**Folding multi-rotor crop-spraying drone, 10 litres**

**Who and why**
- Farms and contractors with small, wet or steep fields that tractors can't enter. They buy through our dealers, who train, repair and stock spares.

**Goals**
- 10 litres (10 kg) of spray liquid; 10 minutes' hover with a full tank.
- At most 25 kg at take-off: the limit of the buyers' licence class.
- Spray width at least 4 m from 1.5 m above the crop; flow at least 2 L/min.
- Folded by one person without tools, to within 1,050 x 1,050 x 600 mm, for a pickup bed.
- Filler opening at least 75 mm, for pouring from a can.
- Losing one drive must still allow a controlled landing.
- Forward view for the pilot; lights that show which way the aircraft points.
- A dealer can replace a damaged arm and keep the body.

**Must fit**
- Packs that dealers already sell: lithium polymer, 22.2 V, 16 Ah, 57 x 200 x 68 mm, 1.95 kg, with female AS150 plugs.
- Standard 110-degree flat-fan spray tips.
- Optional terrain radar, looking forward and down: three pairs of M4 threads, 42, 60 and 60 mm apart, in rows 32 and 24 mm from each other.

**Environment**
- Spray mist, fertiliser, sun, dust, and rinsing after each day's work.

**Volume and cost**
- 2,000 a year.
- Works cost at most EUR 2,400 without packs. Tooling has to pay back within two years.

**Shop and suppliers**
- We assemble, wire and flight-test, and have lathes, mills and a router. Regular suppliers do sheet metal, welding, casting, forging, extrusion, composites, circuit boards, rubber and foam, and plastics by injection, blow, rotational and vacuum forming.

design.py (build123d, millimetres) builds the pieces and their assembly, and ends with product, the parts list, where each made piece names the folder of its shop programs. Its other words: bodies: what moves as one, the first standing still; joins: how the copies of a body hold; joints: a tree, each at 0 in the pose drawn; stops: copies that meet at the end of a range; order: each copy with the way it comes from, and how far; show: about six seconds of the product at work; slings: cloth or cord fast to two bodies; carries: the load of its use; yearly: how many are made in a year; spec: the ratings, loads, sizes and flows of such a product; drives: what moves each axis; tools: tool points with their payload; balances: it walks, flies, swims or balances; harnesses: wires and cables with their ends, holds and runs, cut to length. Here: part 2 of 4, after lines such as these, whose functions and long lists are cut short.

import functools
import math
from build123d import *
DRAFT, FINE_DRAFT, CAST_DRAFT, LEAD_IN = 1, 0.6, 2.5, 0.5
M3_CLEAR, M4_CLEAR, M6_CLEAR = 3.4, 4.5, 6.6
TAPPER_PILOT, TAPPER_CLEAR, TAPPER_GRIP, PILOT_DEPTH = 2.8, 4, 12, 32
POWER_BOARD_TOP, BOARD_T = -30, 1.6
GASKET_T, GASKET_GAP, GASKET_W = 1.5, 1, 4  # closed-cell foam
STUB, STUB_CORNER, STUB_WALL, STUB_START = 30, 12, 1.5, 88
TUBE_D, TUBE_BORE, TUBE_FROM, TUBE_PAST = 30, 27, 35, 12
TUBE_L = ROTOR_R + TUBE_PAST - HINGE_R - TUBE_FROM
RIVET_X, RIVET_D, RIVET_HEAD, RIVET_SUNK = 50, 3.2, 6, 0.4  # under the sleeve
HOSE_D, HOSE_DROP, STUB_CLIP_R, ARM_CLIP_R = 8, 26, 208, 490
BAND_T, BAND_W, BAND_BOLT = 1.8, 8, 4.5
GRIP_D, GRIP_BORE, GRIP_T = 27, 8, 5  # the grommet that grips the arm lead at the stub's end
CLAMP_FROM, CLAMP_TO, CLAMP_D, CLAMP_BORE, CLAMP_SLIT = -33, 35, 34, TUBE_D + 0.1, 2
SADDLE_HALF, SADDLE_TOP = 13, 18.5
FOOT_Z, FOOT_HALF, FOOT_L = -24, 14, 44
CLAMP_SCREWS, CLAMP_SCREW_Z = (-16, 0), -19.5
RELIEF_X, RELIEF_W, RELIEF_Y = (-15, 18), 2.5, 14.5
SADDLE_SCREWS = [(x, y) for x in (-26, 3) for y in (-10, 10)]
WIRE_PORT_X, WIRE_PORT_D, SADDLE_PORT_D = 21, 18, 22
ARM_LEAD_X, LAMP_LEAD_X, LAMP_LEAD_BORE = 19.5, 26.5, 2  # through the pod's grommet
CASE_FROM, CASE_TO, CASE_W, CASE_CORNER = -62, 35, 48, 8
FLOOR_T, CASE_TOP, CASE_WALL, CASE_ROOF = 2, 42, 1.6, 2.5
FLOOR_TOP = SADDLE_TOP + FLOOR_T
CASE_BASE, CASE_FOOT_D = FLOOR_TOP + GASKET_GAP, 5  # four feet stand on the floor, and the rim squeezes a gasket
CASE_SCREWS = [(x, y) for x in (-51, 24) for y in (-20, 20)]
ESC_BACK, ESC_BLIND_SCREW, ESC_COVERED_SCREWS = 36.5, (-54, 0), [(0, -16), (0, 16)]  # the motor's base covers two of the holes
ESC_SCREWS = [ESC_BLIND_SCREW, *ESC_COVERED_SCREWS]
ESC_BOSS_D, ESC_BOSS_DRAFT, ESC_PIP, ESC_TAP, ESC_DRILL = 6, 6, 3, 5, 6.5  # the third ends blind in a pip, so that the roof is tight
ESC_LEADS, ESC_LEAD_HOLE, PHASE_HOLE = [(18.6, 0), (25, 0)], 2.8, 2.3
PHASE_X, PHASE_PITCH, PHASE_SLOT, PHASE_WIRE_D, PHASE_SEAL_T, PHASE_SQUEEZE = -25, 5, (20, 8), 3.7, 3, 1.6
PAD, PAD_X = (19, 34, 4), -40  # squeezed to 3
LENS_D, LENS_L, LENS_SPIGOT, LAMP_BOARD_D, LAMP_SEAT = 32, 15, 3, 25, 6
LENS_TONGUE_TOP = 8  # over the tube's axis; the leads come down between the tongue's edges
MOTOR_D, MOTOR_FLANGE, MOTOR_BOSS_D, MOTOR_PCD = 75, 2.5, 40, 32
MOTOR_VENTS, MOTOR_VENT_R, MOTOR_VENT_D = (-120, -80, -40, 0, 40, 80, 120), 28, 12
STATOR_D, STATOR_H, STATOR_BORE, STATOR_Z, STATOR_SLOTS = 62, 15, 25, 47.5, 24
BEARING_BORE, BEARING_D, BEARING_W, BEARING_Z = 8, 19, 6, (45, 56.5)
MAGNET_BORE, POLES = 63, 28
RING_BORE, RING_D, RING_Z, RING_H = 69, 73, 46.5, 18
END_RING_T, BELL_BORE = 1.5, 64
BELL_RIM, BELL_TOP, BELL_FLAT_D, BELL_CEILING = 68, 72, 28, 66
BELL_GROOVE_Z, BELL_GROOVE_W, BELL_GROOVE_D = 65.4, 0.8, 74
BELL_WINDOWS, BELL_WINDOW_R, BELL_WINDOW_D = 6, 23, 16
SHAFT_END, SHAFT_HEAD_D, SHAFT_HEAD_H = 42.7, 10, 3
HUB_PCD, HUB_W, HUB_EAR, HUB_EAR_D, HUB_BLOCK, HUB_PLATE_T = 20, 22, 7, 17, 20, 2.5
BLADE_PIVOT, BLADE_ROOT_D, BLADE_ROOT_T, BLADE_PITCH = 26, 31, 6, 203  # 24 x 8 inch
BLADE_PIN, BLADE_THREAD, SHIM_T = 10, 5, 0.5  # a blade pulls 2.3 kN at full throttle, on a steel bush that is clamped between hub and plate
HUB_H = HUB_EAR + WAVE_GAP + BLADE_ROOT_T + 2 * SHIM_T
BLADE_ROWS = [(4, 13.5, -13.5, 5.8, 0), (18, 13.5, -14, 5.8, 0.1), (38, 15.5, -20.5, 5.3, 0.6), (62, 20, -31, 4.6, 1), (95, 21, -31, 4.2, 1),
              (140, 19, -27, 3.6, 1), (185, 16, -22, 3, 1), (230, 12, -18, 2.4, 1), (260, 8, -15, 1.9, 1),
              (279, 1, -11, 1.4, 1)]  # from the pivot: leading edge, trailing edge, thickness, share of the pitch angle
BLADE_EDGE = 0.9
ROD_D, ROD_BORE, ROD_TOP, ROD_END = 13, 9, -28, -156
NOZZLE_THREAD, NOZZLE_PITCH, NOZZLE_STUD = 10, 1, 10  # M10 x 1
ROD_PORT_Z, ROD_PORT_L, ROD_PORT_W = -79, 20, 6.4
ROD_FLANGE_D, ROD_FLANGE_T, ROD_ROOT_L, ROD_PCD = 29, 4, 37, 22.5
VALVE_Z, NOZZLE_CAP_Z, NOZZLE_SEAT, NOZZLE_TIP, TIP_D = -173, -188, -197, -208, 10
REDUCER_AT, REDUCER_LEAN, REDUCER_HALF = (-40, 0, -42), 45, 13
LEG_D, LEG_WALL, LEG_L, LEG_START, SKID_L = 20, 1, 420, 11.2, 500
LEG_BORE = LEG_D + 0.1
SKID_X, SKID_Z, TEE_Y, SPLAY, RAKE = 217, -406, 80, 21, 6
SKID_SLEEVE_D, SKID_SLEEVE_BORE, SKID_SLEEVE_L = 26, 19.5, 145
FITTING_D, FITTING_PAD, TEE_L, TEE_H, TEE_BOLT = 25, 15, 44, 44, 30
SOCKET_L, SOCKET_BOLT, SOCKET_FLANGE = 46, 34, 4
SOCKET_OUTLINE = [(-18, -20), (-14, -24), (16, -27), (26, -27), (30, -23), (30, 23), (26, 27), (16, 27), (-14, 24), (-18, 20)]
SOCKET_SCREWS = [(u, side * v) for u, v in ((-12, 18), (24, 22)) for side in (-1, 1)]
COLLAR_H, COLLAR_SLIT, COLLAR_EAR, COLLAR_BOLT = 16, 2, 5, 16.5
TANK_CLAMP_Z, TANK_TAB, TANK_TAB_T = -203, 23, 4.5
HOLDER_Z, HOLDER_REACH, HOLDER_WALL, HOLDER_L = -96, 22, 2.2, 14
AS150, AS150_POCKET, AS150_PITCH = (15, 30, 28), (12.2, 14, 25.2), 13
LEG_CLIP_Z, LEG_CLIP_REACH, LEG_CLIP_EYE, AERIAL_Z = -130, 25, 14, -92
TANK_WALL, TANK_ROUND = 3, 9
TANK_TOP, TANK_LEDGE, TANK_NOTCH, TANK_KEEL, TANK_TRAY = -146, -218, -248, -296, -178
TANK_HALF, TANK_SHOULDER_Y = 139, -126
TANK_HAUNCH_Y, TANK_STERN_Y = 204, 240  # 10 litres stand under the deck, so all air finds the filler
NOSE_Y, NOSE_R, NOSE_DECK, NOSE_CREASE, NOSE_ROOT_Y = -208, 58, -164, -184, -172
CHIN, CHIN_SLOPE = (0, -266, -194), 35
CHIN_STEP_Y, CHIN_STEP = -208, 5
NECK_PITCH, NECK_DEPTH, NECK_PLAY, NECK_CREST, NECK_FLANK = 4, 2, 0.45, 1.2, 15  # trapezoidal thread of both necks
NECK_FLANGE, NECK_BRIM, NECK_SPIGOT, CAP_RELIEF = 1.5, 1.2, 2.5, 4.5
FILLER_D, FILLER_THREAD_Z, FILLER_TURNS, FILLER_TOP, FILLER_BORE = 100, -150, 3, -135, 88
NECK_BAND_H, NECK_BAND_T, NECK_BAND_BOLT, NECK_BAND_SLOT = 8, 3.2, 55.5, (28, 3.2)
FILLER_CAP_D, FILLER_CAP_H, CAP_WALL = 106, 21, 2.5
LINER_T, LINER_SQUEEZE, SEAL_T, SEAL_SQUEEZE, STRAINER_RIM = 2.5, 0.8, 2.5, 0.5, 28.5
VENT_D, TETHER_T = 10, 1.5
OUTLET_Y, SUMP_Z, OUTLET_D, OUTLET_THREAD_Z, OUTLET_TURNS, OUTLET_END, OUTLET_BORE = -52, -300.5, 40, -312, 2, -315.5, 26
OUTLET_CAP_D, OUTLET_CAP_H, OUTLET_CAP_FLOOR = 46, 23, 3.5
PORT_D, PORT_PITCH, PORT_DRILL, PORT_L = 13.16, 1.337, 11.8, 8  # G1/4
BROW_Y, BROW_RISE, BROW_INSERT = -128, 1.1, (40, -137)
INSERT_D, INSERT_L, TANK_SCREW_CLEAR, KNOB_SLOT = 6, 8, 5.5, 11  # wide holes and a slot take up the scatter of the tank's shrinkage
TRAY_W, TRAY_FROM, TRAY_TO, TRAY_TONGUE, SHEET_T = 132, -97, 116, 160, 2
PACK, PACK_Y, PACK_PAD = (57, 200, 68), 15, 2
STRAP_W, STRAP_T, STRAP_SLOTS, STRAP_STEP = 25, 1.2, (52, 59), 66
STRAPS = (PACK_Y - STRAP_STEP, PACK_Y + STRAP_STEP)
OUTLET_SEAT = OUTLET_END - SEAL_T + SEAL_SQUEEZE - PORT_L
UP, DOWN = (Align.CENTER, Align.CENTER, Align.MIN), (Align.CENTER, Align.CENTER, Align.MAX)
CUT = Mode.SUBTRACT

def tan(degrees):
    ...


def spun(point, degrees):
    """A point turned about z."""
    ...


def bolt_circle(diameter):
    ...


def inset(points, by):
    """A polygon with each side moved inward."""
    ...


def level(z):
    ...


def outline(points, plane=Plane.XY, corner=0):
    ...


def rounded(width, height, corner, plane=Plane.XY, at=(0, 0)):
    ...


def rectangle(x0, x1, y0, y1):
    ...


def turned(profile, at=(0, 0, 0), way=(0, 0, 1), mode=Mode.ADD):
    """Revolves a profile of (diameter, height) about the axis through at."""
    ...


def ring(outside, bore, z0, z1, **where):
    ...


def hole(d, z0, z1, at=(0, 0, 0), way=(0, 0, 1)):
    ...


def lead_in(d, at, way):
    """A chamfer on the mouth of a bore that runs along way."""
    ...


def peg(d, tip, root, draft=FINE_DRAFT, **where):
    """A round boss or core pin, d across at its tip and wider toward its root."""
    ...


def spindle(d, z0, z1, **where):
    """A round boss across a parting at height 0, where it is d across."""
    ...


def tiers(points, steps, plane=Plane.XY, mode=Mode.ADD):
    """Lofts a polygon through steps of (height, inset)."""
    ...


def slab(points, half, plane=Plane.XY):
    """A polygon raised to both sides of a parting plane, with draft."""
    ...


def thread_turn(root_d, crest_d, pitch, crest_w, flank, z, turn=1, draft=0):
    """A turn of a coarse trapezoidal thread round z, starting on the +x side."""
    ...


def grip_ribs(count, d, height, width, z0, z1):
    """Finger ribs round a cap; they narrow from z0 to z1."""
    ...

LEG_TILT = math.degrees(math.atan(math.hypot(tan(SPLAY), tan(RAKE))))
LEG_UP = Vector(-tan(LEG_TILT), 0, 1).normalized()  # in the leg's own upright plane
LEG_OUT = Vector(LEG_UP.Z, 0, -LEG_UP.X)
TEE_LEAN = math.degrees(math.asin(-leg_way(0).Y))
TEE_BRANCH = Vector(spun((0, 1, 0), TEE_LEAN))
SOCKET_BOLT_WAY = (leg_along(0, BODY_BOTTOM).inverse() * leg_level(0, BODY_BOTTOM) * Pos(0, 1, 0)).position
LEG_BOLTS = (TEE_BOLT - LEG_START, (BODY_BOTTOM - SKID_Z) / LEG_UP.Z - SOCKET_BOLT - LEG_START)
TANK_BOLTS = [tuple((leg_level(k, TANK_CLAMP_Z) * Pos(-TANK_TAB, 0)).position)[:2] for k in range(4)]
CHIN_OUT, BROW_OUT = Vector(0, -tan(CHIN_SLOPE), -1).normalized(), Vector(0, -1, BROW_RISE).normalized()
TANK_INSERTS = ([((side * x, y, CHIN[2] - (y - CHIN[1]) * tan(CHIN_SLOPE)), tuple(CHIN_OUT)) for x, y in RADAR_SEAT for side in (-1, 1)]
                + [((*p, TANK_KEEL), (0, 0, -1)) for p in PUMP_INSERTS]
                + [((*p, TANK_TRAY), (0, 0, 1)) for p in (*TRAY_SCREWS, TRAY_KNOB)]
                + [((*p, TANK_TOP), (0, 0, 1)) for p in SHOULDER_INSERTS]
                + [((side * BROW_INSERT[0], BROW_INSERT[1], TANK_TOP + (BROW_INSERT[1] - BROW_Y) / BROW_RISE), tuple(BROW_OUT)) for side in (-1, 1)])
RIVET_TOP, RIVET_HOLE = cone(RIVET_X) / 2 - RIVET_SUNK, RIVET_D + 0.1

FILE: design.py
def make_arm_tube():
    with BuildPart() as tube:
        ring(TUBE_D, TUBE_BORE, 0, TUBE_L, way=(1, 0, 0))
        hole(RIVET_HOLE, -TUBE_D, TUBE_D, (RIVET_X - TUBE_FROM, 0, 0), (0, 1, 0))
    return tube.part


def make_tube_rivet():
    """As set; origin on its head."""
    grip, sink = RIVET_TOP - TUBE_BORE / 2 + 0.1, (RIVET_HEAD - RIVET_D) / 2
    with BuildPart() as rivet:
        turned([(2, 0), (RIVET_HEAD, 0), (RIVET_D, -sink), (RIVET_D, -grip), (4.6, -grip - 0.1), (4.6, -grip - 1.6), (3.4, -grip - RIVET_D), (0, -grip - RIVET_D), (0, -1), (2, -1)])
    return rivet.part


def make_arm_grommet():
    """Slit, so that it goes round the finished lead; its bore closes on the lead as it is pushed home."""
    with BuildPart() as grommet:
        ring(GRIP_D, GRIP_BORE, 0, GRIP_T)
        Box(GRIP_D, 1, GRIP_T, align=(Align.MIN, Align.CENTER, Align.MIN), mode=CUT)
    return grommet.part


def eye_clip(size, eye, reach, corner=None):
    """Two rings along z, for a tube and for what it carries, which one bolt through their waist draws shut."""
    steps = [(z, abs(z) * tan(FINE_DRAFT)) for z in (-BAND_W / 2, 0, BAND_W / 2)]

    def rings(wall, lean, mode):
        for d, x, r in ((size, 0, corner), (eye, reach, None)):
            grown = [(z, wall + lean * by) for z, by in steps]
            if r:
                loft([rounded(d + 2 * more, d + 2 * more, r + more, level(z)) for z, more in grown], ruled=True, mode=mode)
            else:
                turned([(0, -BAND_W / 2), *((d + 2 * more, z) for z, more in grown), (0, BAND_W / 2)], (x, 0, 0), mode=mode)

    with BuildPart() as clip:
        rings(BAND_T, -1, Mode.ADD)
        tiers(rectangle(0, reach, -COLLAR_EAR, COLLAR_EAR), steps)
        rings(0, 1, CUT)
        tiers(rectangle(0, reach, -COLLAR_SLIT / 2, COLLAR_SLIT / 2), [(z, -by) for z, by in steps], mode=CUT)
    return clip.part


ARM_BAND, STUB_BAND, LEG_BAND = (TUBE_D, HOSE_D, HOSE_DROP), (STUB, HOSE_D, HOSE_DROP, STUB_CORNER), (LEG_D, LEG_CLIP_EYE, LEG_CLIP_REACH)


def drilled_clip(size, *others):
    with BuildPart() as clip:
        add(eye_clip(size, *others))
        hole(M3_CLEAR, -COLLAR_EAR - 1, COLLAR_EAR + 1, (size / 2 + BAND_BOLT, 0, 0), (0, 1, 0))
    return clip.part


def make_arm_hose_clip():
    return drilled_clip(*ARM_BAND)


def make_stub_hose_clip():
    return drilled_clip(*STUB_BAND)


def make_leg_clip():
    return drilled_clip(*LEG_BAND)


# ---------------------------------------------------------------- drive pods

def clamp_section():
    """The extrusion: a ring with a saddle on top and two feet below."""
    with BuildSketch(Plane.YZ.offset(CLAMP_FROM)) as section:
        Circle(CLAMP_D / 2)
        Polygon(*rectangle(-SADDLE_HALF, SADDLE_HALF, 9, SADDLE_TOP), align=None)
        Polygon(*rectangle(-FOOT_HALF, FOOT_HALF, FOOT_Z, -15), align=None)
        Polygon(*rectangle(-10, 10, -16, -10), align=None)
        Circle(CLAMP_BORE / 2, mode=CUT)
    return section.sketch


def make_pod_clamp():
    with BuildPart() as clamp:
        extrude(clamp_section(), CLAMP_TO - CLAMP_FROM)
        with BuildSketch(Plane.YZ.offset(FOOT_L / 2), Plane.YZ.offset(-FOOT_L / 2 - 20)):  # the feet are cut back at both ends
            Polygon(*rectangle(-20, 20, -30, -5), align=None)
            Circle(CLAMP_D / 2, mode=CUT)
        extrude(amount=20, mode=CUT)
        with Locations(*((x, side * (RELIEF_Y + 5), 0) for x in RELIEF_X for side in (-1, 1))):
            Box(RELIEF_W, 10, 24, mode=CUT)
        Box(100, CLAMP_SLIT, 30, align=DOWN, mode=CUT)
        lead_in(CLAMP_BORE, (CLAMP_FROM, 0, 0), (1, 0, 0))
        hole(SADDLE_PORT_D, 9.5, SADDLE_TOP, (WIRE_PORT_X, 0, 0))
        for p in SADDLE_SCREWS:
            hole(3, 8.5, SADDLE_TOP, (*p, 0))
        for p in bolt_circle(ROD_PCD):
            hole(3, FOOT_Z, -10, (*p, 0))
        for x in CLAMP_SCREWS:
            hole(M3_CLEAR, 0, FOOT_HALF, (x, 0, CLAMP_SCREW_Z), (0, 1, 0))
            hole(3, -FOOT_HALF, 0, (x, 0, CLAMP_SCREW_Z), (0, 1, 0))
    return clamp.part


def case_plan(z, less=0):
    return rounded(CASE_TO - CASE_FROM - 2 * less, CASE_W - 2 * less, CASE_CORNER - less, level(z), ((CASE_FROM + CASE_TO) / 2, 0))


def make_controller_floor():
    with BuildPart() as floor:
        extrude(case_plan(0), FLOOR_T)
        with Locations(*SADDLE_SCREWS, *CASE_SCREWS):
            Hole(M3_CLEAR / 2)
        with Locations((WIRE_PORT_X, 0)):
            Hole(WIRE_PORT_D / 2)
    return floor.part


def make_case_gasket():
    with BuildPart() as gasket:
        extrude(case_plan(0), GASKET_T)
        extrude(case_plan(0, GASKET_W), GASKET_T, mode=CUT)
        with Locations(*((x, y - math.copysign(1, y)) for x, y in CASE_SCREWS)):
            Cylinder(CASE_FOOT_D / 2 + 2.3, GASKET_T, align=UP)
        with Locations(*CASE_SCREWS):
            Hole(CASE_FOOT_D / 2)
    return gasket.part


def make_pod_grommet():
    """Origin on the floor's top. It grips both leads, which are bedded in it with neutral silicone so that nothing creeps between their wires."""
    flange, waist = SADDLE_PORT_D - 1.5, WIRE_PORT_D + 0.6
    with BuildPart() as grommet:
        turned([(0, 1), (flange, 1), (flange, 0), (waist, 0), (waist, -FLOOR_T), (flange, -FLOOR_T), (flange, -FLOOR_T - 0.6), (WIRE_PORT_D - 1, -FLOOR_T - 2), (0, -FLOOR_T - 2)])
        for x, d in ((ARM_LEAD_X, GRIP_BORE), (LAMP_LEAD_X, LAMP_LEAD_BORE)):
            peg(d, 1, -FLOOR_T - 2, at=(x - WIRE_PORT_X, 0, 0), mode=CUT)
    return grommet.part


def case_casting():
    ceiling = CASE_TOP - CASE_ROOF
    with BuildPart() as room:
        loft([case_plan(CASE_BASE, CASE_WALL), case_plan(ceiling, CASE_WALL + (ceiling - CASE_BASE) * tan(CAST_DRAFT))])
        fillet(room.edges().group_by(Axis.Z)[-1], 1)
        for x, y in CASE_SCREWS:
            extrude(rounded(6.4, 10, 3.1, level(CASE_BASE), (x, y + math.copysign(2, y))), ceiling - CASE_BASE + 1, taper=-CAST_DRAFT, mode=CUT)
        for p in ESC_SCREWS:
            peg(ESC_BOSS_D, ESC_BACK, ceiling, ESC_BOSS_DRAFT, at=(*p, 0), mode=CUT)
    with BuildPart() as case:
        loft([case_plan(CASE_BASE), case_plan(CASE_TOP, (CASE_TOP - CASE_BASE) * tan(1.5))])
        fillet(case.edges().group_by(Axis.Z)[-1], 1.5)
        peg(ESC_BOSS_D, CASE_TOP + ESC_PIP, CASE_TOP, ESC_BOSS_DRAFT, at=(*ESC_BLIND_SCREW, 0))
        fillet(case.edges(Select.LAST).filter_by(GeomType.CIRCLE), 0.8)
        add(room.part, mode=CUT)
        for p in CASE_SCREWS:
            peg(CASE_FOOT_D, FLOOR_TOP, CASE_BASE, CAST_DRAFT, at=(*p, 0))
        loft([rounded(PHASE_SLOT[1] + more, PHASE_SLOT[0] + more, 3, level(z), (PHASE_X, 0)) for z, more in ((ceiling, 0.6), (CASE_TOP, 0))], mode=CUT)
    return case.part


def make_controller_case():
    with BuildPart() as case:
        add(case_casting())
        for p in bolt_circle(MOTOR_PCD):
            hole(M4_CLEAR, CASE_TOP - CASE_ROOF - 1, CASE_TOP, (*p, 0))
        for p in CASE_SCREWS:
            turned([(0, 0), (3, 0), (3, 7), (2.5, 7), (2.5, 9), (0, 9.75)], at=(*p, FLOOR_TOP), mode=CUT)
        for p in ESC_COVERED_SCREWS:
            hole(3, ESC_BACK, CASE_TOP, (*p, 0))
        turned([(0, 0), (3, 0), (3, ESC_TAP), (2.5, ESC_TAP), (2.5, ESC_DRILL), (0, ESC_DRILL + 0.75)], at=(*ESC_BLIND_SCREW, ESC_BACK), mode=CUT)
    return case.part


ESC_SIDE = [(-58, 14), (-57, 15), (-46, 15), (-46, 20), (19, 20), (19, 15.7), (31, 15.7), (32, 14.7)]
ESC_OUTLINE = [(x, -y) for x, y in ESC_SIDE] + ESC_SIDE[::-1]


def make_speed_controller():
    with BuildPart() as board:
        extrude(outline(ESC_OUTLINE), BOARD_T)
        with Locations(*ESC_SCREWS):
            Hole(1.6)
        with Locations(*ESC_LEADS):
            Hole(ESC_LEAD_HOLE / 2)
        with Locations((PHASE_X, 0)), GridLocations(0, PHASE_PITCH, 1, 3):
            Hole(PHASE_HOLE / 2)
    return board.part


def make_phase_grommet():
    """Squeezed into the case's slot, it keeps out what runs down through the motor."""
    with BuildPart() as grommet:
        loft([rounded(PHASE_SLOT[1] + more, PHASE_SLOT[0] + more, 3 + more / 2, level(z)) for z, more in ((0, PHASE_SQUEEZE), (PHASE_SEAL_T, PHASE_SQUEEZE / 2))])
        for row in (-1, 0, 1):
            peg(PHASE_WIRE_D, 0, PHASE_SEAL_T, DRAFT, at=(0, row * PHASE_PITCH, 0), mode=CUT)
    return grommet.part


def make_thermal_pad():
    with BuildPart() as pad:
        Box(*PAD, align=UP)
    return pad.part


def make_lamp_board():
    with BuildPart() as board:
        Cylinder(LAMP_BOARD_D / 2, BOARD_T, align=UP)
    return board.part


LENS_REACH = CLAMP_TO - TUBE_PAST


def make_lamp_lens():
    """Its tongue, a trough bedded in sealant, covers the clamping slit and both relief slits beyond the tube, and is the stop for the tube's end."""
    spigot, lean = CLAMP_BORE - 0.1, LENS_REACH * tan(FINE_DRAFT)
    with BuildPart() as tongue:
        turned([(spigot, 0), (spigot - 2 * lean, -LENS_REACH), (TUBE_BORE, -LENS_REACH), (TUBE_BORE - 2 * lean, 0)])
        tiers(rectangle(-LENS_TONGUE_TOP, TUBE_D, -TUBE_D, TUBE_D), [(0, 0), (-LENS_REACH, 1)], mode=Mode.INTERSECT)
    with BuildPart() as lens:
        turned([(0, LENS_L), (LENS_D - 8, LENS_L), (LENS_D - 2.5, LENS_L - 3), (LENS_D - 1.5, 2), (LENS_D, 1.5), (LENS_D, 0), (spigot, 0), (spigot - 0.2, -LENS_SPIGOT),
                (LAMP_BOARD_D + 0.6, -LENS_SPIGOT), (LAMP_BOARD_D + 0.2, LAMP_SEAT), (LAMP_BOARD_D - 1.6, LAMP_SEAT), (LAMP_BOARD_D - 2, LENS_L - 2.5), (0, LENS_L - 2.5)])
        add(tongue.part)
    return lens.part


def make_front_lamp_lens():
    """The same lens in red, so that the lamps show which way the aircraft points."""
    return make_lamp_lens()


STATOR_TOP = STATOR_Z + STATOR_H
BASE_OUTSIDE = [(STATOR_BORE - 1.04, STATOR_TOP), (STATOR_BORE - 0.04, STATOR_TOP - 0.5), (STATOR_BORE - 0.04, STATOR_Z), (MOTOR_BOSS_D, STATOR_Z),
                (MOTOR_BOSS_D, CASE_TOP + MOTOR_FLANGE), (MOTOR_D, CASE_TOP + MOTOR_FLANGE), (MOTOR_D, CASE_TOP)]
BEARING_SEAT = BEARING_D - 0.015  # N7
BASE_LOWER_BORE = [(BEARING_SEAT + 1, CASE_TOP), (BEARING_SEAT, CASE_TOP + 0.5), (BEARING_SEAT, BEARING_Z[0] + BEARING_W), (16, BEARING_Z[0] + BEARING_W)]
BASE_UPPER_BORE = [(BEARING_SEAT + 0.8, STATOR_TOP), (BEARING_SEAT, STATOR_TOP - 0.4), (BEARING_SEAT, BEARING_Z[1]), (16, BEARING_Z[1])]


def make_motor_base():
    with BuildPart() as base:
        turned(BASE_OUTSIDE + BASE_LOWER_BORE + BASE_UPPER_BORE[::-1])  # seats for 698 bearings
        for p in bolt_circle(MOTOR_PCD):
            hole(4, CASE_TOP, STATOR_Z, (*p, 0))
        with BuildSketch(level(CASE_TOP)):
            with Locations(*(spun((MOTOR_VENT_R, 0), angle) for angle in MOTOR_VENTS)):
                Circle(MOTOR_VENT_D / 2)
            with Locations((PHASE_X, 0)):
                SlotOverall(*PHASE_SLOT, rotation=90)
        extrude(amount=MOTOR_FLANGE, mode=CUT)
    return base.part


def make_stator():
    with BuildPart() as stator:
        turned([(STATOR_BORE, 0), (27, 0), (27, 2), (37, 2), (37, 0), (42, 0), (44, -2), (57, -2), (59, 0), (STATOR_D, 0), (STATOR_D, STATOR_H), (59, STATOR_H), (57, STATOR_H + 2), (44, STATOR_H + 2),
                (42, STATOR_H), (STATOR_BORE, STATOR_H)])  # the coils stand out above and below the stack
        with PolarLocations(27, STATOR_SLOTS, 180 / STATOR_SLOTS):
            Box(10.6, 1, 60, mode=CUT)
    return stator.part


def make_magnet_ring():
    with BuildPart() as magnets:
        ring(RING_BORE - 0.1, MAGNET_BORE, 0, STATOR_H)
        with PolarLocations(MAGNET_BORE / 2, POLES):
            Box(4, 1.2, 60, mode=CUT)
    return magnets.part


def make_flux_ring():
    with BuildPart() as flux:
        ring(RING_D, RING_BORE, 0, RING_H)
    return flux.part


SPIGOT_D = RING_BORE - 0.06
END_RING_OUTSIDE = [(SPIGOT_D - 0.6, STATOR_Z), (SPIGOT_D, STATOR_Z - 0.3), (SPIGOT_D, RING_Z), (MOTOR_D, RING_Z), (MOTOR_D, RING_Z - END_RING_T)]


def make_end_ring():
    with BuildPart() as end:
        turned([(BELL_BORE, STATOR_Z), *END_RING_OUTSIDE, (BELL_BORE, RING_Z - END_RING_T)])
    return end.part


BELL_CROWN = [(BELL_FLAT_D, BELL_TOP), (MOTOR_D - 5, BELL_RIM + 0.5), (MOTOR_D, BELL_RIM - 1)]
BELL_SPIGOT = [(SPIGOT_D - 0.6, STATOR_TOP + 0.2), (SPIGOT_D, STATOR_TOP + 0.5), (SPIGOT_D, RING_Z + RING_H), (MOTOR_D, RING_Z + RING_H)]
BELL_HUB_D = 11


def make_bell_cap():
    with BuildPart() as cap:
        turned([(BEARING_BORE, BELL_TOP), *BELL_CROWN, *BELL_SPIGOT[::-1], (BELL_BORE, BELL_SPIGOT[0][1]), (BELL_BORE, BELL_CEILING), (BELL_HUB_D, BELL_CEILING),
                (BELL_HUB_D, STATOR_TOP), (BEARING_BORE, STATOR_TOP)])
        ring(MOTOR_D + 1, BELL_GROOVE_D, BELL_GROOVE_Z, BELL_GROOVE_Z + BELL_GROOVE_W, mode=CUT)
        with Locations((0, 0, BELL_CEILING)), PolarLocations(BELL_WINDOW_R, BELL_WINDOWS):
            Cylinder(BELL_WINDOW_D / 2, 10, align=UP, mode=CUT)
        for p in bolt_circle(HUB_PCD):
            hole(3, BELL_CEILING, BELL_TOP, (*p, 0))
    return cap.part


CIRCLIP_T, CIRCLIP_GROOVE = 0.8, 7.6  # DIN 471, 8 x 0.8
SHAFT_OUTSIDE = [(7.2, SHAFT_END), (7.99, SHAFT_END + 0.4), (7.99, STATOR_TOP), (8.03, STATOR_TOP + 0.5), (8.03, BELL_TOP), (SHAFT_HEAD_D - 0.05, BELL_TOP),
                 (SHAFT_HEAD_D - 0.05, BELL_TOP + SHAFT_HEAD_H)]


def make_motor_shaft():
    with BuildPart() as shaft:
        turned([(0, SHAFT_END), *SHAFT_OUTSIDE, (0, BELL_TOP + SHAFT_HEAD_H)])
        ring(9, CIRCLIP_GROOVE, BEARING_Z[0] - CIRCLIP_T - 0.1, BEARING_Z[0], mode=CUT)
    return shaft.part


def make_circlip():
    inner = CIRCLIP_GROOVE / 2
    with BuildPart() as clip:
        with BuildSketch():
            with Locations((0, 0.3)):
                Circle(inner + 1.2)
            with Locations((0, -4.5)):
                RectangleRounded(6.6, 4, 1)
            Circle(inner, mode=CUT)
            Rectangle(1.8, 10, align=(Align.CENTER, Align.MAX), mode=CUT)
            with Locations((-2.1, -5.3), (2.1, -5.3)):
                Circle(0.6, mode=CUT)
        extrude(amount=CIRCLIP_T)
    return clip.part


def make_washer(outside, bore, thickness):
    with BuildPart() as washer:
        ring(outside, bore, 0, thickness)
    return washer.part


def hub_plan(z):
    """Two ears that taper from the block to a round end about each pivot."""
    x, y, r = HUB_BLOCK / 2, HUB_W / 2, HUB_EAR_D / 2
    bearing = math.degrees(math.atan2(y, x - BLADE_PIVOT) - math.acos(r / math.hypot(x - BLADE_PIVOT, y)))
    u, v = spun((r, 0), bearing)
    with BuildSketch(level(z)) as plan:
        with BuildLine():
            for way in (1, -1):
                ThreePointArc((way * (BLADE_PIVOT + u), -v), (way * (BLADE_PIVOT + r), 0), (way * (BLADE_PIVOT + u), v))
                Polyline((-BLADE_PIVOT - u, way * v), (-x, way * y), (x, way * y), (BLADE_PIVOT + u, way * v))
        make_face()
    return plan.sketch


def make_propeller_hub():
    with BuildPart() as hub:
        extrude(hub_plan(0), HUB_EAR)
        Box(HUB_BLOCK, HUB_W, HUB_H, align=UP)
        Hole(SHAFT_HEAD_D / 2)
        with Locations(*bolt_circle(HUB_PCD)):
            Hole(M3_CLEAR / 2)
        with GridLocations(2 * BLADE_PIVOT, 0, 2, 1):
            Hole(BLADE_THREAD / 2)
    return hub.part


def make_hub_plate():
    with BuildPart() as plate:
        extrude(hub_plan(0), HUB_PLATE_T)
        Hole(4)
        with Locations(*bolt_circle(HUB_PCD)):
            Hole(M3_CLEAR / 2)
        with GridLocations(2 * BLADE_PIVOT, 0, 2, 1):
            Hole((BLADE_THREAD + 0.1) / 2)
    return plate.part


def blade_section(x, lead, trail, thick, share):
    """A cambered aerofoil at the angle that the pitch gives there; its blunt edges fill out toward the root."""
    slope, chord = share * BLADE_PITCH / (2 * math.pi * (x + BLADE_PIVOT)), lead - trail
    skins, edge = [], BLADE_EDGE + (1 - share) * thick / 2
    for side in (1, -1):
        skin = []
        for f, full in ((0, 0), (0.06, 0.55), (0.18, 0.92), (0.35, 1), (0.6, 0.76), (0.82, 0.38), (1, 0)):
            y = lead - f * chord
            skin.append((y, y * slope + share * chord * 0.16 * (f * (1 - f) - 0.2) + side * (edge + (thick - edge) * full) / 2))
        skins.append(skin)
    with BuildSketch(Plane.YZ.offset(x)) as section:
        with BuildLine():
            for skin in skins:
                Spline(*skin)
            for end in (0, -1):
                Line(skins[0][end], skins[1][end])
        make_face()
    return section.sketch


@functools.cache
def make_blade_ccw():
    """The eye's rim is bevelled down into the neck, so that there is no step. Blades are paired within 5 g mm of moment."""
    half = BLADE_ROOT_T / 2
    with BuildPart() as eye:
        turned([(0, -half), (BLADE_ROOT_D - 6, -half), (BLADE_ROOT_D, 1 - half), (BLADE_ROOT_D, half - 1), (BLADE_ROOT_D - 6, half), (0, half)])
    with BuildPart() as blade:
        loft([blade_section(*row) for row in BLADE_ROWS])
        add(eye.part, rotation=(0, 0, 180))
        Hole((BLADE_PIN + 0.2) / 2)
    return blade.part


def make_blade_cw():
    with BuildPart() as blade:
        add(make_blade_ccw())
        mirror(about=Plane.XZ, mode=Mode.REPLACE)
    return blade.part


# ---------------------------------------------------------------- drop nozzles

def make_rod_root():
    """Origin on its flange's upper face."""
    with BuildPart() as root:
        turned([(0, 0), (ROD_FLANGE_D, 0), (ROD_FLANGE_D - 0.2, -ROD_FLANGE_T), (16.6, -ROD_FLANGE_T), (16, -ROD_ROOT_L), (ROD_D + 0.7, -ROD_ROOT_L),
                (ROD_D + 0.05, ROD_TOP - FOOT_Z), (0, ROD_TOP - FOOT_Z)])
        for p in bolt_circle(ROD_PCD):
            peg(M3_CLEAR, 0, -ROD_FLANGE_T, DRAFT, at=(*p, 0), mode=CUT)
    return root.part


def make_drop_rod():
    with BuildPart() as rod:
        ring(ROD_D, ROD_BORE, ROD_END, ROD_TOP)
        with BuildSketch(Plane.YZ), Locations((0, ROD_PORT_Z)):
            SlotOverall(ROD_PORT_L, ROD_PORT_W, rotation=90)  # the hose enters here
        extrude(amount=-ROD_D, mode=CUT)
        hole(NOZZLE_THREAD, ROD_END, ROD_END + NOZZLE_STUD + 2)
    return rod.part


REDUCER_DOWN = Vector(1, 0, -1 / tan(REDUCER_LEAN)).normalized()


def make_nozzle_hose():
    """6 x 4 tube from the reducer down the rod to the nozzle."""
    start = Vector(REDUCER_AT) + REDUCER_DOWN
    knee = Vector(REDUCER_AT) + REDUCER_DOWN * (-REDUCER_AT[0] / REDUCER_DOWN.X)
    with BuildPart() as hose:
        with BuildLine():
            FilletPolyline(start, knee, (0, 0, ROD_END - 8), radius=24)
        with BuildSketch(Plane(start, z_dir=REDUCER_DOWN)):
            Circle(3)
            Circle(2, mode=CUT)
        sweep()
    return hose.part


def make_reducer():
    with BuildPart() as reducer:
        turned([(8, -REDUCER_HALF), (12, -REDUCER_HALF), (12, -3), (9, -1), (9, 1), (10.5, 3), (10.5, REDUCER_HALF), (6, REDUCER_HALF), (6, 1), (4, 1), (4, -3), (8, -3)])
    return reducer.part


def make_nozzle_body():
    """With its drip valve along x."""
    with BuildPart() as nozzle:
        turned([(0, ROD_END + 8), (15, ROD_END + 8), (17, ROD_END + 6), (17, ROD_END - 1), (14, ROD_END - 2), (14, VALVE_Z + 12), (16, VALVE_Z + 11), (16, NOZZLE_SEAT), (0, NOZZLE_SEAT)])
        turned([(0, 0), (17, 0), (17, 5), (24, 6), (24, 14), (17, 16), (14, 24), (0, 24)], at=(0, 0, VALVE_Z), way=(1, 0, 0))
        with Locations(Plane((10, 0, VALVE_Z), z_dir=(1, 0, 0))), PolarLocations(12, 8):
            Box(2, 2.5, 7)
        turned([(0, ROD_END + 8), (ROD_D + 0.2, ROD_END + 8), (ROD_D + 0.2, ROD_END), (6, ROD_END), (6, ROD_END - 8), (4, ROD_END - 8), (4, NOZZLE_TIP), (0, NOZZLE_TIP)], mode=CUT)
        ring(NOZZLE_THREAD, 6, ROD_END, ROD_END + NOZZLE_STUD)
    return nozzle.part


def make_nozzle_cap():
    """Clamps the tip's flange to the body."""
    with BuildPart() as cap:
        turned([(0, NOZZLE_CAP_Z), (19, NOZZLE_CAP_Z), (20, NOZZLE_CAP_Z - 2), (20, NOZZLE_TIP + 6), (14, NOZZLE_TIP + 3), (0, NOZZLE_TIP + 3)])
        extrude(outline([(-9, NOZZLE_CAP_Z - 1), (-14, NOZZLE_CAP_Z - 6), (-14, NOZZLE_TIP + 6), (14, NOZZLE_TIP + 6), (14, NOZZLE_CAP_Z - 6), (9, NOZZLE_CAP_Z - 1)], Plane.YZ), 2, both=True)  # wings
        hole(16, NOZZLE_SEAT - 2, NOZZLE_CAP_Z)
        hole(TIP_D + 0.2, NOZZLE_TIP, NOZZLE_SEAT)
    return cap.part


def make_nozzle_tip():
    """Its fan spreads along x. Wherever the body's thread stops, the tip is set across the flight by its flats before the cap is tightened."""
    with BuildPart() as tip:
        turned([(4, NOZZLE_SEAT), (15, NOZZLE_SEAT), (15, NOZZLE_SEAT - 2), (TIP_D, NOZZLE_SEAT - 2), (TIP_D, NOZZLE_TIP + 1), (TIP_D - 1, NOZZLE_TIP), (1.5, NOZZLE_TIP),
                (1.5, NOZZLE_TIP + 1.5), (4, NOZZLE_TIP + 3)])
        with Locations((0, 0, NOZZLE_TIP)):
            Box(2 * TIP_D, 0.8, 2, mode=CUT)  # fan slit
            with GridLocations(0, TIP_D, 1, 2):
                Box(TIP_D, 2, 6, mode=CUT)
    return tip.part


# ---------------------------------------------------------------- landing gear

def leg_holes(hand):
    """Height and direction of the bolts in tee and socket; the rake makes two hands of leg."""
    return list(zip(LEG_BOLTS, ((1, 0, 0), (hand * SOCKET_BOLT_WAY.X, SOCKET_BOLT_WAY.Y, 0))))


def leg_tube(hand):
    with BuildPart() as tube:
        ring(LEG_D, LEG_D - 2 * LEG_WALL, 0, LEG_L)
        for z, way in leg_holes(hand):
            hole(M3_CLEAR, -LEG_D, LEG_D, (0, 0, z), way)
    return tube.part


def make_leg_a():
    return leg_tube(1)


def make_leg_b():
    return leg_tube(-1)


def make_skid():
    with BuildPart() as skid:
        ring(LEG_D, LEG_D - 2 * LEG_WALL, -SKID_L / 2, SKID_L / 2)
        for z in (-TEE_Y, TEE_Y):
            hole(M3_CLEAR, -LEG_D, LEG_D, (0, 0, z), (1, 0, 0))
    return skid.part


def make_skid_sleeve():
    return make_washer(SKID_SLEEVE_D, SKID_SLEEVE_BORE, SKID_SLEEVE_L)


def make_skid_plug():
    with BuildPart() as plug:
        turned([(0, 3), (16, 3), (LEG_D, 1.5), (LEG_D, 0), (LEG_D - 2 * LEG_WALL + 0.08, 0), (LEG_D - 2 * LEG_WALL + 0.08, -9), (17, -10), (14, -10), (14, 0), (0, 0)])
    return plug.part


def skid_tee_solid():
    """The skid runs along x, the leg leans from y, and the bolts run along z."""
    with BuildPart() as tee:
        turned([(0, -TEE_L / 2), (FITTING_D - 1, -TEE_L / 2), (FITTING_D + 0.4, 1 - TEE_L / 2), (FITTING_D + 0.4, TEE_L / 2 - 1), (FITTING_D - 1, TEE_L / 2), (0, TEE_L / 2)], way=(1, 0, 0))
        turned([(0, 0), (FITTING_D - 0.4, 0), (FITTING_D - 0.4, TEE_H - 6), (FITTING_D + 1, TEE_H - 5), (FITTING_D + 1, TEE_H - 1), (FITTING_D - 1, TEE_H), (0, TEE_H)], way=TEE_BRANCH)
        for along in (0, TEE_BOLT):
            spindle(9, -FITTING_PAD, FITTING_PAD, at=TEE_BRANCH * along)
        for side in (-1, 1):
            peg(M3_CLEAR - 0.6, side * LEG_D / 2, side * FITTING_PAD, DRAFT, mode=CUT)
    return tee.part


def tee_cores():
    """Two for the skid, tapered so that they draw square to the leg, and one for the leg."""
    with BuildPart():
        skid = [peg(LEG_D - 3.2, 0, 60, TEE_LEAN / 2 + DRAFT, at=spun((0, -1.1 * way, 0), TEE_LEAN / 2), way=spun((way, 0, 0), TEE_LEAN / 2), mode=Mode.PRIVATE) for way in (-1, 1)]
        return [*skid, peg(LEG_D + 0.05, 6, 2 * TEE_H, way=TEE_BRANCH, mode=Mode.PRIVATE)]


def make_skid_tee():
    with BuildPart() as tee:
        add(skid_tee_solid())
        add(tee_cores(), mode=CUT)
        hole(LEG_BORE, -TEE_L, TEE_L, way=(1, 0, 0))
        for way in (-1, 1):
            lead_in(LEG_BORE, (-way * TEE_L / 2, 0, 0), (way, 0, 0))
        for along in (0, TEE_BOLT):
            hole(M3_CLEAR, -FITTING_PAD, FITTING_PAD, TEE_BRANCH * along)
    return tee.part

def leg_socket_moulding():
    """Origin where the leg's axis meets the flange's upper face; everything is drawn along the leg."""
    def slanted(points, steps):
        loft([outline(inset(points, by), Plane(LEG_UP * (z / LEG_UP.Z))) for z, by in steps], ruled=True)

    along = Plane((0, 0, 0), LEG_OUT, LEG_UP)
    with BuildPart() as socket:
        peg(FITTING_D, -SOCKET_L, 8, way=LEG_UP)
        lean = tan(FINE_DRAFT)
        tiers(rectangle(-4, 4, -FITTING_PAD, FITTING_PAD), [(-SOCKET_BOLT - 6, 6 * lean), (8, -(SOCKET_BOLT + 8) * lean)], along)  # seats of the cross bolt
        for y in (-6, 6):  # gussets
            loft([outline(rectangle(6, 26, y - 1.3, y + 1.3), level(-1)), outline(rectangle(7, 10, y - 0.8, y + 0.8), along.offset(-32))], ruled=True)
        split(bisect_by=Plane.XY, keep=Keep.BOTTOM)
        slanted(SOCKET_OUTLINE, [(0, 0), (-SOCKET_FLANGE, 0.2)])
        peg(LEG_D - 1.3, -SOCKET_L, 10, way=LEG_UP, mode=CUT)
    return socket.part


def make_leg_socket():
    with BuildPart() as socket:
        add(leg_socket_moulding())
        hole(LEG_BORE, -SOCKET_L, 10, way=LEG_UP)
        lead_in(LEG_BORE, LEG_UP * -SOCKET_L, LEG_UP)
        hole(M3_CLEAR, -20, 20, LEG_UP * -SOCKET_BOLT, (0, 1, 0))
        for p in SOCKET_SCREWS:
            hole(TAPPER_CLEAR, -SOCKET_FLANGE, 0, (*p, 0))
    return socket.part


def leg_collar():
    """A slit collar round z, drawn shut by a bolt along y."""
    with BuildPart() as collar:
        ring(FITTING_D + 1, 0, -COLLAR_H / 2, COLLAR_H / 2)
        tiers(rectangle(-20, 20, -COLLAR_H / 2, COLLAR_H / 2), [(y, 0.02 + abs(y) * tan(DRAFT)) for y in (-20, 0, 20)], Plane.XZ, Mode.INTERSECT)
        slab(rectangle(LEG_D / 2, COLLAR_BOLT + 4.5, 1 - COLLAR_H / 2, COLLAR_H / 2 - 1), COLLAR_EAR, Plane.XZ)
    return collar.part


def collar_core():
    """The bore as moulded, and the slit."""
    with BuildPart() as core:
        peg(LEG_D - 1, -22, 60)
        tiers(rectangle(0, COLLAR_BOLT + 8, -COLLAR_SLIT / 2, COLLAR_SLIT / 2), [(-9, 0), (60, -69 * tan(FINE_DRAFT))])
    return core.part


def tank_clamp_solid():
    """Upright as fitted; its tab lies on the tank's ledge."""
    seat = TANK_LEDGE - TANK_CLAMP_Z
    with BuildPart() as clamp:
        add(leg_collar(), rotation=(0, -LEG_TILT, 0))
        slab([(x - rise * tan(LEG_TILT), seat + rise) for x, rise in rectangle(-TANK_TAB - 6, -5, 0, TANK_TAB_T)], 8, Plane.XZ)
        slab([(-9, seat + 1), (-6, seat + 1), (-6.5, seat + 4), (-9, -4), (-13.5, -4)], 7, Plane.XZ)
        slab([(5.2 - TANK_TAB, seat + 2), (-8, seat + 2), (-11, -2), (-14.5, -2), (5.2 - TANK_TAB, seat + 9)], 2, Plane.XZ)  # this gusset keeps the nut from turning
    return clamp.part


def make_tank_clamp():
    seat = TANK_LEDGE - TANK_CLAMP_Z
    with BuildPart() as clamp:
        add(tank_clamp_solid())
        add(collar_core(), rotation=(0, -LEG_TILT, 0), mode=CUT)
        hole(LEG_BORE, -30, 30, way=LEG_UP)
        lead_in(LEG_BORE, LEG_UP * (COLLAR_H / 2), -LEG_UP)
        hole(M3_CLEAR, -8, 8, LEG_OUT * COLLAR_BOLT, (0, 1, 0))
        hole(M6_CLEAR, seat - 1, seat + TANK_TAB_T + 1, (-TANK_TAB, 0, 0))
    return clamp.part


def plug_holder_solid():
    """A collar on the leg, z, and a sleeve along y for the battery socket."""
    seat, half = rectangle(-HOLDER_REACH - AS150[0] / 2, -HOLDER_REACH + AS150[0] / 2, -AS150[2] / 2, AS150[2] / 2), HOLDER_L / 2
    with BuildPart() as holder:
        add(leg_collar())
        slab(inset(seat, -HOLDER_WALL), half, Plane.XZ)
        slab(rectangle(-14, -10.5, -6, 6), 5, Plane.XZ)
        tiers(seat, [(-half, -0.13), (0, -0.05), (half, -0.13)], Plane.XZ, CUT)
    return holder.part


def make_plug_holder():
    with BuildPart() as holder:
        add(plug_holder_solid())
        add(collar_core(), mode=CUT)
        hole(LEG_BORE, -30, 30)
        lead_in(LEG_BORE, (0, 0, COLLAR_H / 2), (0, 0, -1))
        hole(M3_CLEAR, -8, 8, (COLLAR_BOLT, 0, 0), (0, 1, 0))
    return holder.part


# ---------------------------------------------------------------- tank

def facet(a, b, c):
    """A point and the outward normal of the face through three corners, anticlockwise from outside."""
    return a, tuple((Vector(b) - Vector(a)).cross(Vector(c) - Vector(a)))


def both_sides(facets):
    return facets + [((-p[0], p[1], p[2]), (-n[0], n[1], n[2])) for p, n in facets if n[0]]


SHOULDER, CHEEK = (TANK_HALF, TANK_SHOULDER_Y, TANK_LEDGE), (NOSE_R, NOSE_ROOT_Y, NOSE_CREASE)
HAUNCH, STERN = (TANK_HALF, TANK_HAUNCH_Y, TANK_LEDGE), (0, TANK_STERN_Y, TANK_LEDGE)
HULL = both_sides([((0, 0, TANK_TOP), (0, 0, 1)), (SHOULDER, (3, 0, 1)), (SHOULDER, (25, 0, -1)), ((138, 0, -253), (0.4, 0, -1)), ((0, 0, -286), (0, 0, -1)),
                   facet(SHOULDER, (115, -116, TANK_TOP), CHEEK), facet(SHOULDER, CHEEK, (137, -116, -253)), (CHIN, tuple(CHIN_OUT)),
                   ((0, BROW_Y, TANK_TOP), tuple(BROW_OUT)), (HAUNCH, (1, 1, 0.4)), (HAUNCH, (1, 1, -0.2)), (STERN, (0, 1, 0.2)), (STERN, (0, 1, -0.2))])
KEEL = both_sides([((0, 0, TANK_KEEL), (0, 0, -1)), ((0, 0, -250), (0, 0, 1)), ((59, 0, TANK_KEEL), (1, 0, -0.7)),
                   ((0, -118, TANK_KEEL), (0, -1, -0.9)), ((0, -136, TANK_KEEL), (0, -1, 0.15)), ((0, TANK_HAUNCH_Y - 10, TANK_KEEL), (0, 1, -0.5))])


def top_scoop(half, y0, y1, z, lean):
    """A recess in the tank's back, with its floor at z."""
    return both_sides([((0, 0, z), (0, 0, -1)), ((0, 0, -100), (0, 0, 1)), ((half, 0, z), (1, 0, -0.1)), ((0, y0, z), (0, -1, -lean)), ((0, y1, z), (0, 1, -lean))])


TRAY_RECESS = top_scoop(TRAY_W / 2 + 6, TRAY_FROM - 6, TRAY_TO + 5, TANK_TRAY, 0.1)  # its walls keep the packs from sliding
AFT_DECK = top_scoop(TRAY_W / 2, TRAY_TO - 20, 300, NOSE_DECK, 0.1)
TONGUE_RECESS = top_scoop(22, TRAY_TO - 20, 300, TANK_TRAY, 0.1)  # it drains the tray
RIM_NOTCH = top_scoop(200, PACK_Y - 48, PACK_Y + 48, NOSE_DECK, 0.5)
STRAP_CHANNELS = [top_scoop(TRAY_W / 2, y - STRAP_W / 2 - 5, y + STRAP_W / 2 + 5, TANK_TRAY - 2, 0.3) for y in STRAPS]


def belly_groove(side):
    """It deepens from the front clamp toward the keel."""
    return [((side * 124, 0, -258), (-side * 0.28, 0, 1)), ((0, 0, -350), (0, 0, -1)), ((side * 74, 0, -272), (-side, 0, 0.5)), ((side * 200, 0, 0), (side, 0, 0)),
            *(((side * 74, OUTLET_Y + way * 8, -272), (-side * 0.28, way, 1)) for way in (-1, 1))]


def side_scoop(side, x, y0, y1, z, way, lean):
    """A recess in the tank's flank: its floor at z, open upward (way 1) or downward (-1)."""
    return [((0, 0, z), (0, 0, -way)), ((0, 0, z + 120 * way), (0, 0, way)), ((side * x, 0, z), (-side, 0, -way * lean)), ((side * 200, 0, 0), (side, 0, 0)),
            ((0, y0, z), (0, -1, -way * lean)), ((0, y1, z), (0, 1, -way * lean))]


def faceted(facets, corner, less):
    """The convex solid inside the facets, with round edges, shrunk all over by less."""
    with BuildPart() as solid:
        Box(900, 900, 900)
        for point, normal in facets:
            with Locations(Plane(point, z_dir=normal).offset(-corner)):
                Box(4000, 4000, 2000, align=UP, mode=CUT)
        offset(amount=corner - less, kind=Kind.ARC)
    return solid.part


def tank_nose(less):
    chin = lambda y, back=0: (y, CHIN[2] - (y - CHIN[1]) * tan(CHIN_SLOPE) + back)
    with BuildSketch(Plane.YZ) as under:  # the chin steps back ahead of the radar's seat
        Polygon(*inset([chin(-290, -2), chin(CHIN_STEP_Y, CHIN_STEP), chin(CHIN_STEP_Y + 10), chin(-100), (-100, -400), (-290, -400)], -less), align=None)
        for y, radius in ((CHIN_STEP_Y, TANK_ROUND + less), (CHIN_STEP_Y + 10, 2 * TANK_ROUND - less)):
            fillet(under.vertices().sort_by_distance((*chin(y), 0))[0], radius)
    with BuildPart() as nose:
        for z in (TANK_KEEL + 20, NOSE_CREASE, NOSE_DECK - less):
            radius = NOSE_R - less - abs(z - NOSE_CREASE) * tan(2)
            with BuildSketch(level(z)):
                with BuildLine():
                    ThreePointArc((-radius, NOSE_Y), (0, NOSE_Y - radius), (radius, NOSE_Y))
                    Polyline((radius, NOSE_Y), (radius, -112), (-radius, -112), (-radius, NOSE_Y))
                make_face()
        loft(ruled=True)
        extrude(under.sketch, 2 * NOSE_R, both=True, mode=CUT)
        fillet([edge for edge in nose.edges(Select.NEW) if edge.bounding_box().size.Z > 0.1], TANK_ROUND - less)
        fillet(nose.faces().sort_by(Axis.Z)[-1].edges().sort_by(Axis.Y)[:-1], 5 - less)
    return nose.part


@functools.cache
def tank_skin(less=0):
    """The tank's outside, or with the wall as less, the room inside."""
    with BuildPart() as skin:
        add(faceted(HULL, TANK_ROUND, less))
        waists = [side_scoop(side, 131, -74, 74, TANK_LEDGE + 20, -1, 0.03) for side in (-1, 1)]  # for the legs
        ledges = [side_scoop(side, 102, -88, 88, TANK_LEDGE, 1, 0.05) for side in (-1, 1)]  # for the clamps
        for recesses, edge in (([TRAY_RECESS], 7), (ledges, 5), ([RIM_NOTCH], 4), ([AFT_DECK], 4)):
            add([faceted(recess, 5, -less) for recess in recesses], mode=CUT)
            fillet(skin.edges(Select.NEW), edge - less)
        panels = [side_scoop(side, 98, PACK_Y - 34, PACK_Y + 34, TANK_LEDGE + 14, 1, 0.08) for side in (-1, 1)]
        add([faceted(recess, 4, -less) for recess in (*waists, *panels, TONGUE_RECESS, *STRAP_CHANNELS, belly_groove(-1), belly_groove(1))], mode=CUT)
        add(tank_nose(less))
        add(faceted(KEEL, TANK_ROUND, less))
        add([faceted(side_scoop(math.copysign(1, x), 103, y - 13, y + 13, TANK_NOTCH, -1, 0.05), 4, -less) for x, y in TANK_BOLTS], mode=CUT)
        add([peg(7 + 2 * less, TANK_LEDGE + 1, TANK_NOTCH - 1, DRAFT, at=(*p, 0), mode=Mode.PRIVATE) for p in TANK_BOLTS], mode=CUT)  # moulded tubes for the bolts
        deep, wide = INSERT_L + less, INSERT_D + 2 * less  # the wall closes round each insert
        pocket = [(0, 1), (wide, 1), (wide, 0.3 + 0.6 * less - deep), (wide - 0.6 - 1.2 * less, -deep), (0, -deep)]
        add([turned(pocket, at, out, Mode.PRIVATE) for at, out in TANK_INSERTS], mode=CUT)
        turned([(0, TANK_KEEL + 4 + less), (100 - less, TANK_KEEL + 4 + less), (62 - less, SUMP_Z + less), (0, SUMP_Z + less)], at=(0, OUTLET_Y, 0))
    return skin.part


def make_tank():
    with BuildPart() as tank:
        add(tank_skin())
        add(tank_skin(TANK_WALL), mode=CUT)
        hole(FILLER_BORE + 2 * NECK_SPIGOT, NOSE_DECK - TANK_WALL - 1, NOSE_DECK, (0, NOSE_Y, 0))
        hole(OUTLET_BORE + 2 * NECK_SPIGOT, SUMP_Z, SUMP_Z + TANK_WALL + 1, (0, OUTLET_Y, 0))
    return tank.part


def neck_turn(d, z, play=0):
    return thread_turn(d - 2 * NECK_DEPTH - 0.6, d + 2 * play, NECK_PITCH, NECK_CREST + play / 2, NECK_FLANK, z)


def tank_neck(d, bore, mouth, thread_z, turns):
    """Injection-moulded, so that its thread is deep and true to size, and spin-welded into the tank. Origin on the tank's wall."""
    way, root = math.copysign(1, mouth), d - 2 * NECK_DEPTH
    throat, spigot = bore - 2 * (abs(mouth) + TANK_WALL) * tan(FINE_DRAFT), bore + 2 * NECK_SPIGOT
    with BuildPart() as neck:
        turned([(throat, -way * TANK_WALL), (spigot, -way * TANK_WALL), (spigot, 0), (d + 3, 0), (d + 3, way * NECK_BRIM), (root, way * NECK_FLANGE),
                (root, mouth - way * 2), (root - 1, mouth), (bore, mouth)])
        add([neck_turn(d, thread_z + n * NECK_PITCH) for n in range(turns)])
    return neck.part


def make_filler_neck():
    return tank_neck(FILLER_D, FILLER_BORE, FILLER_TOP - NOSE_DECK, FILLER_THREAD_Z - NOSE_DECK, FILLER_TURNS)


def make_outlet_neck():
    return tank_neck(OUTLET_D, OUTLET_BORE, OUTLET_END - SUMP_Z, OUTLET_THREAD_Z - SUMP_Z, OUTLET_TURNS)


def make_neck_band():
    """One of two halves, bolted round the filler's neck over the tether's eye."""
    bore, half, split = FILLER_D - 2 * NECK_DEPTH, NECK_BAND_H / 2, COLLAR_SLIT / 2
    reach = bore / 2 + NECK_BAND_T
    with BuildPart() as band:
        Cylinder(reach, NECK_BAND_H, rotation=(0, 0, 180))
        Box(2 * COLLAR_EAR, 2 * NECK_BAND_BOLT + NECK_BAND_H, NECK_BAND_H)
        tiers(rectangle(-NECK_BAND_BOLT - half, NECK_BAND_BOLT + half, -half, half), [(split, 0), (reach + split, reach * tan(FINE_DRAFT))], Plane.YZ, Mode.INTERSECT)
        Hole(bore / 2)
        extrude(rounded(*NECK_BAND_SLOT, NECK_BAND_SLOT[1] / 2 - 0.1, Plane.YZ.offset(reach)), -8, taper=DRAFT, mode=CUT)
        for way in (-1, 1):
            peg(M3_CLEAR, COLLAR_EAR, split, DRAFT, at=(0, way * NECK_BAND_BOLT, 0), way=(1, 0, 0), mode=CUT)
    return band.part


def cap_bore(d):
    return d - 2 * (NECK_DEPTH - NECK_PLAY)


def cap_thread(d, rim, seal, thread_z):
    """Cuts a cap's thread from its rim to a relief next to the seal; a turn of the neck's begins at thread_z."""
    relief = seal + math.copysign(CAP_RELIEF, rim - seal)
    low, high = sorted((rim, relief))
    with BuildPart(mode=Mode.PRIVATE) as reach:
        ring(2 * d, 0, low - 1, high + 1)
    hole(cap_bore(d), rim, seal)
    lead_in(cap_bore(d), (0, 0, rim), (0, 0, seal - rim))
    hole(d + 2 * NECK_PLAY + 0.2, relief, seal)
    for n in range(math.floor((low - 2 - thread_z) / NECK_PITCH), math.ceil((high + 2 - thread_z) / NECK_PITCH)):
        add(neck_turn(d, thread_z + n * NECK_PITCH, NECK_PLAY) & reach.part, mode=CUT)


FILLER_SEAT = FILLER_TOP + LINER_T - LINER_SQUEEZE
FILLER_CROWN = FILLER_SEAT + CAP_WALL
FILLER_CAP_THREAD = (FILLER_D, CAP_WALL - FILLER_CAP_H, -LINER_T, FILLER_THREAD_Z - FILLER_SEAT)
OUTLET_CAP_THREAD = (OUTLET_D, OUTLET_CAP_H, OUTLET_END - OUTLET_SEAT, OUTLET_THREAD_Z - OUTLET_SEAT)


def filler_cap_moulding():
    """Origin on the ceiling, which presses the seal."""
    rim = CAP_WALL - FILLER_CAP_H
    with BuildPart() as cap:
        turned([(VENT_D, 0), (cap_bore(FILLER_D) - 0.5, 0), (cap_bore(FILLER_D) - 0.1, rim), (FILLER_CAP_D, rim), (FILLER_CAP_D - 0.6, 0), (FILLER_CAP_D - 4, CAP_WALL),
                (92, CAP_WALL), (90, CAP_WALL - 0.8), (36, CAP_WALL - 0.8), (34, CAP_WALL), (VENT_D, CAP_WALL)])
        for k in range(6):  # spokes between the sunk panels
            tiers([spun(p, 60 * k) for p in rectangle(16, 47, -4, 4)], [(CAP_WALL - 0.8, 0), (CAP_WALL, 0.6)])
        grip_ribs(12, FILLER_CAP_D, 1, 12, rim, 0)
    return cap.part


def make_filler_cap():
    with BuildPart() as cap:
        add(filler_cap_moulding())
        cap_thread(*FILLER_CAP_THREAD)
    return cap.part


def make_filler_seal():
    return make_washer(cap_bore(FILLER_D) + 0.3, FILLER_BORE - 2, LINER_T)


def make_vent_valve():
    """Origin on the cap's top; its bead snaps under the cap's ceiling."""
    with BuildPart() as vent:
        turned([(5, -7), (VENT_D - 1, -7), (VENT_D + 2.5, -CAP_WALL - 1), (VENT_D + 2.5, -CAP_WALL), (VENT_D + 0.7, -CAP_WALL), (VENT_D + 0.7, 0), (14, 0),
                (14, TETHER_T + 0.5), (28, TETHER_T + 0.5), (28, 7), (26, 8), (2, 8), (2, 3), (5, 3)])
    return vent.part


TETHER_OUT, TETHER_W, TETHER_ANGLE, TETHER_Z = 57, 10, 185, NOSE_DECK + NECK_FLANGE
TETHER_BEND = (FILLER_CROWN + 0.2 - TETHER_Z - TETHER_T) / 2  # inside radius of the loop
TETHER_EYES = ((FILLER_D + 8, FILLER_D - 2 * NECK_DEPTH + 0.4), (24, 14.6))  # the large eye is stretched over the thread


def make_tether():
    """An eye round the neck, a loop toward x, and an eye round the vent."""
    with BuildPart() as tether:
        for z, (outside, bore) in zip((0, 2 * TETHER_BEND + TETHER_T), TETHER_EYES):
            with BuildSketch(level(z)):
                Circle(outside / 2)
                Rectangle(TETHER_OUT, TETHER_W, align=(Align.MIN, Align.CENTER))
                Circle(bore / 2, mode=CUT)
            extrude(amount=TETHER_T)
        revolve(outline(rectangle(-TETHER_W / 2, TETHER_W / 2, 0, TETHER_T), Plane.YZ.offset(TETHER_OUT)), Axis((TETHER_OUT, 0, TETHER_BEND + TETHER_T), (0, -1, 0)), 180)
    return tether.part


def outlet_cap_moulding():
    """Origin on the face of its port."""
    under = PORT_L - OUTLET_CAP_FLOOR
    with BuildPart() as cap:
        turned([(PORT_DRILL - 0.5, 0), (20, 0), (20.4, under), (OUTLET_CAP_D - 3, under), (OUTLET_CAP_D - 0.6, under + 2), (OUTLET_CAP_D, OUTLET_CAP_H),
                (cap_bore(OUTLET_D) - 0.1, OUTLET_CAP_H), (cap_bore(OUTLET_D) - 0.4, PORT_L), (PORT_DRILL - 0.3, PORT_L)])
        grip_ribs(16, OUTLET_CAP_D, 0.6, 2.4, OUTLET_CAP_H, under + 2)
    return cap.part


def make_outlet_cap():
    with BuildPart() as cap:
        add(outlet_cap_moulding())
        cap_thread(*OUTLET_CAP_THREAD)
        hole(PORT_D, 0, PORT_L)
    return cap.part


def make_outlet_seal():
    return make_washer(OUTLET_D - 2 * NECK_DEPTH - 0.4, STRAINER_RIM - 0.5, SEAL_T)


def make_strainer():
    """A push fit in the outlet. Its rim limits the squeeze of the seal."""
    rim = SEAL_SQUEEZE - SEAL_T
    with BuildPart() as strainer:
        turned([(23, rim), (STRAINER_RIM, rim), (STRAINER_RIM, 0), (OUTLET_BORE + 0.06, 0), (OUTLET_BORE, 3), (24, 4), (22, 30), (0, 30), (0, 29), (20, 29), (22, 4)])
        with Locations((0, 0, 15.5)), PolarLocations(11, 8):
            Box(6, 3, 21, mode=CUT)  # mesh windows
    return strainer.part


def make_tank_insert():
    """Knurled, and closed at its inner end, so that no powder gets in."""
    with BuildPart() as insert:
        turned([(4, 0), (INSERT_D + 0.08, 0), (INSERT_D + 0.08, 0.5 - INSERT_L), (INSERT_D - 1, -INSERT_L), (0, -INSERT_L), (0, 0.8 - INSERT_L), (4, 0.8 - INSERT_L)])
    return insert.part
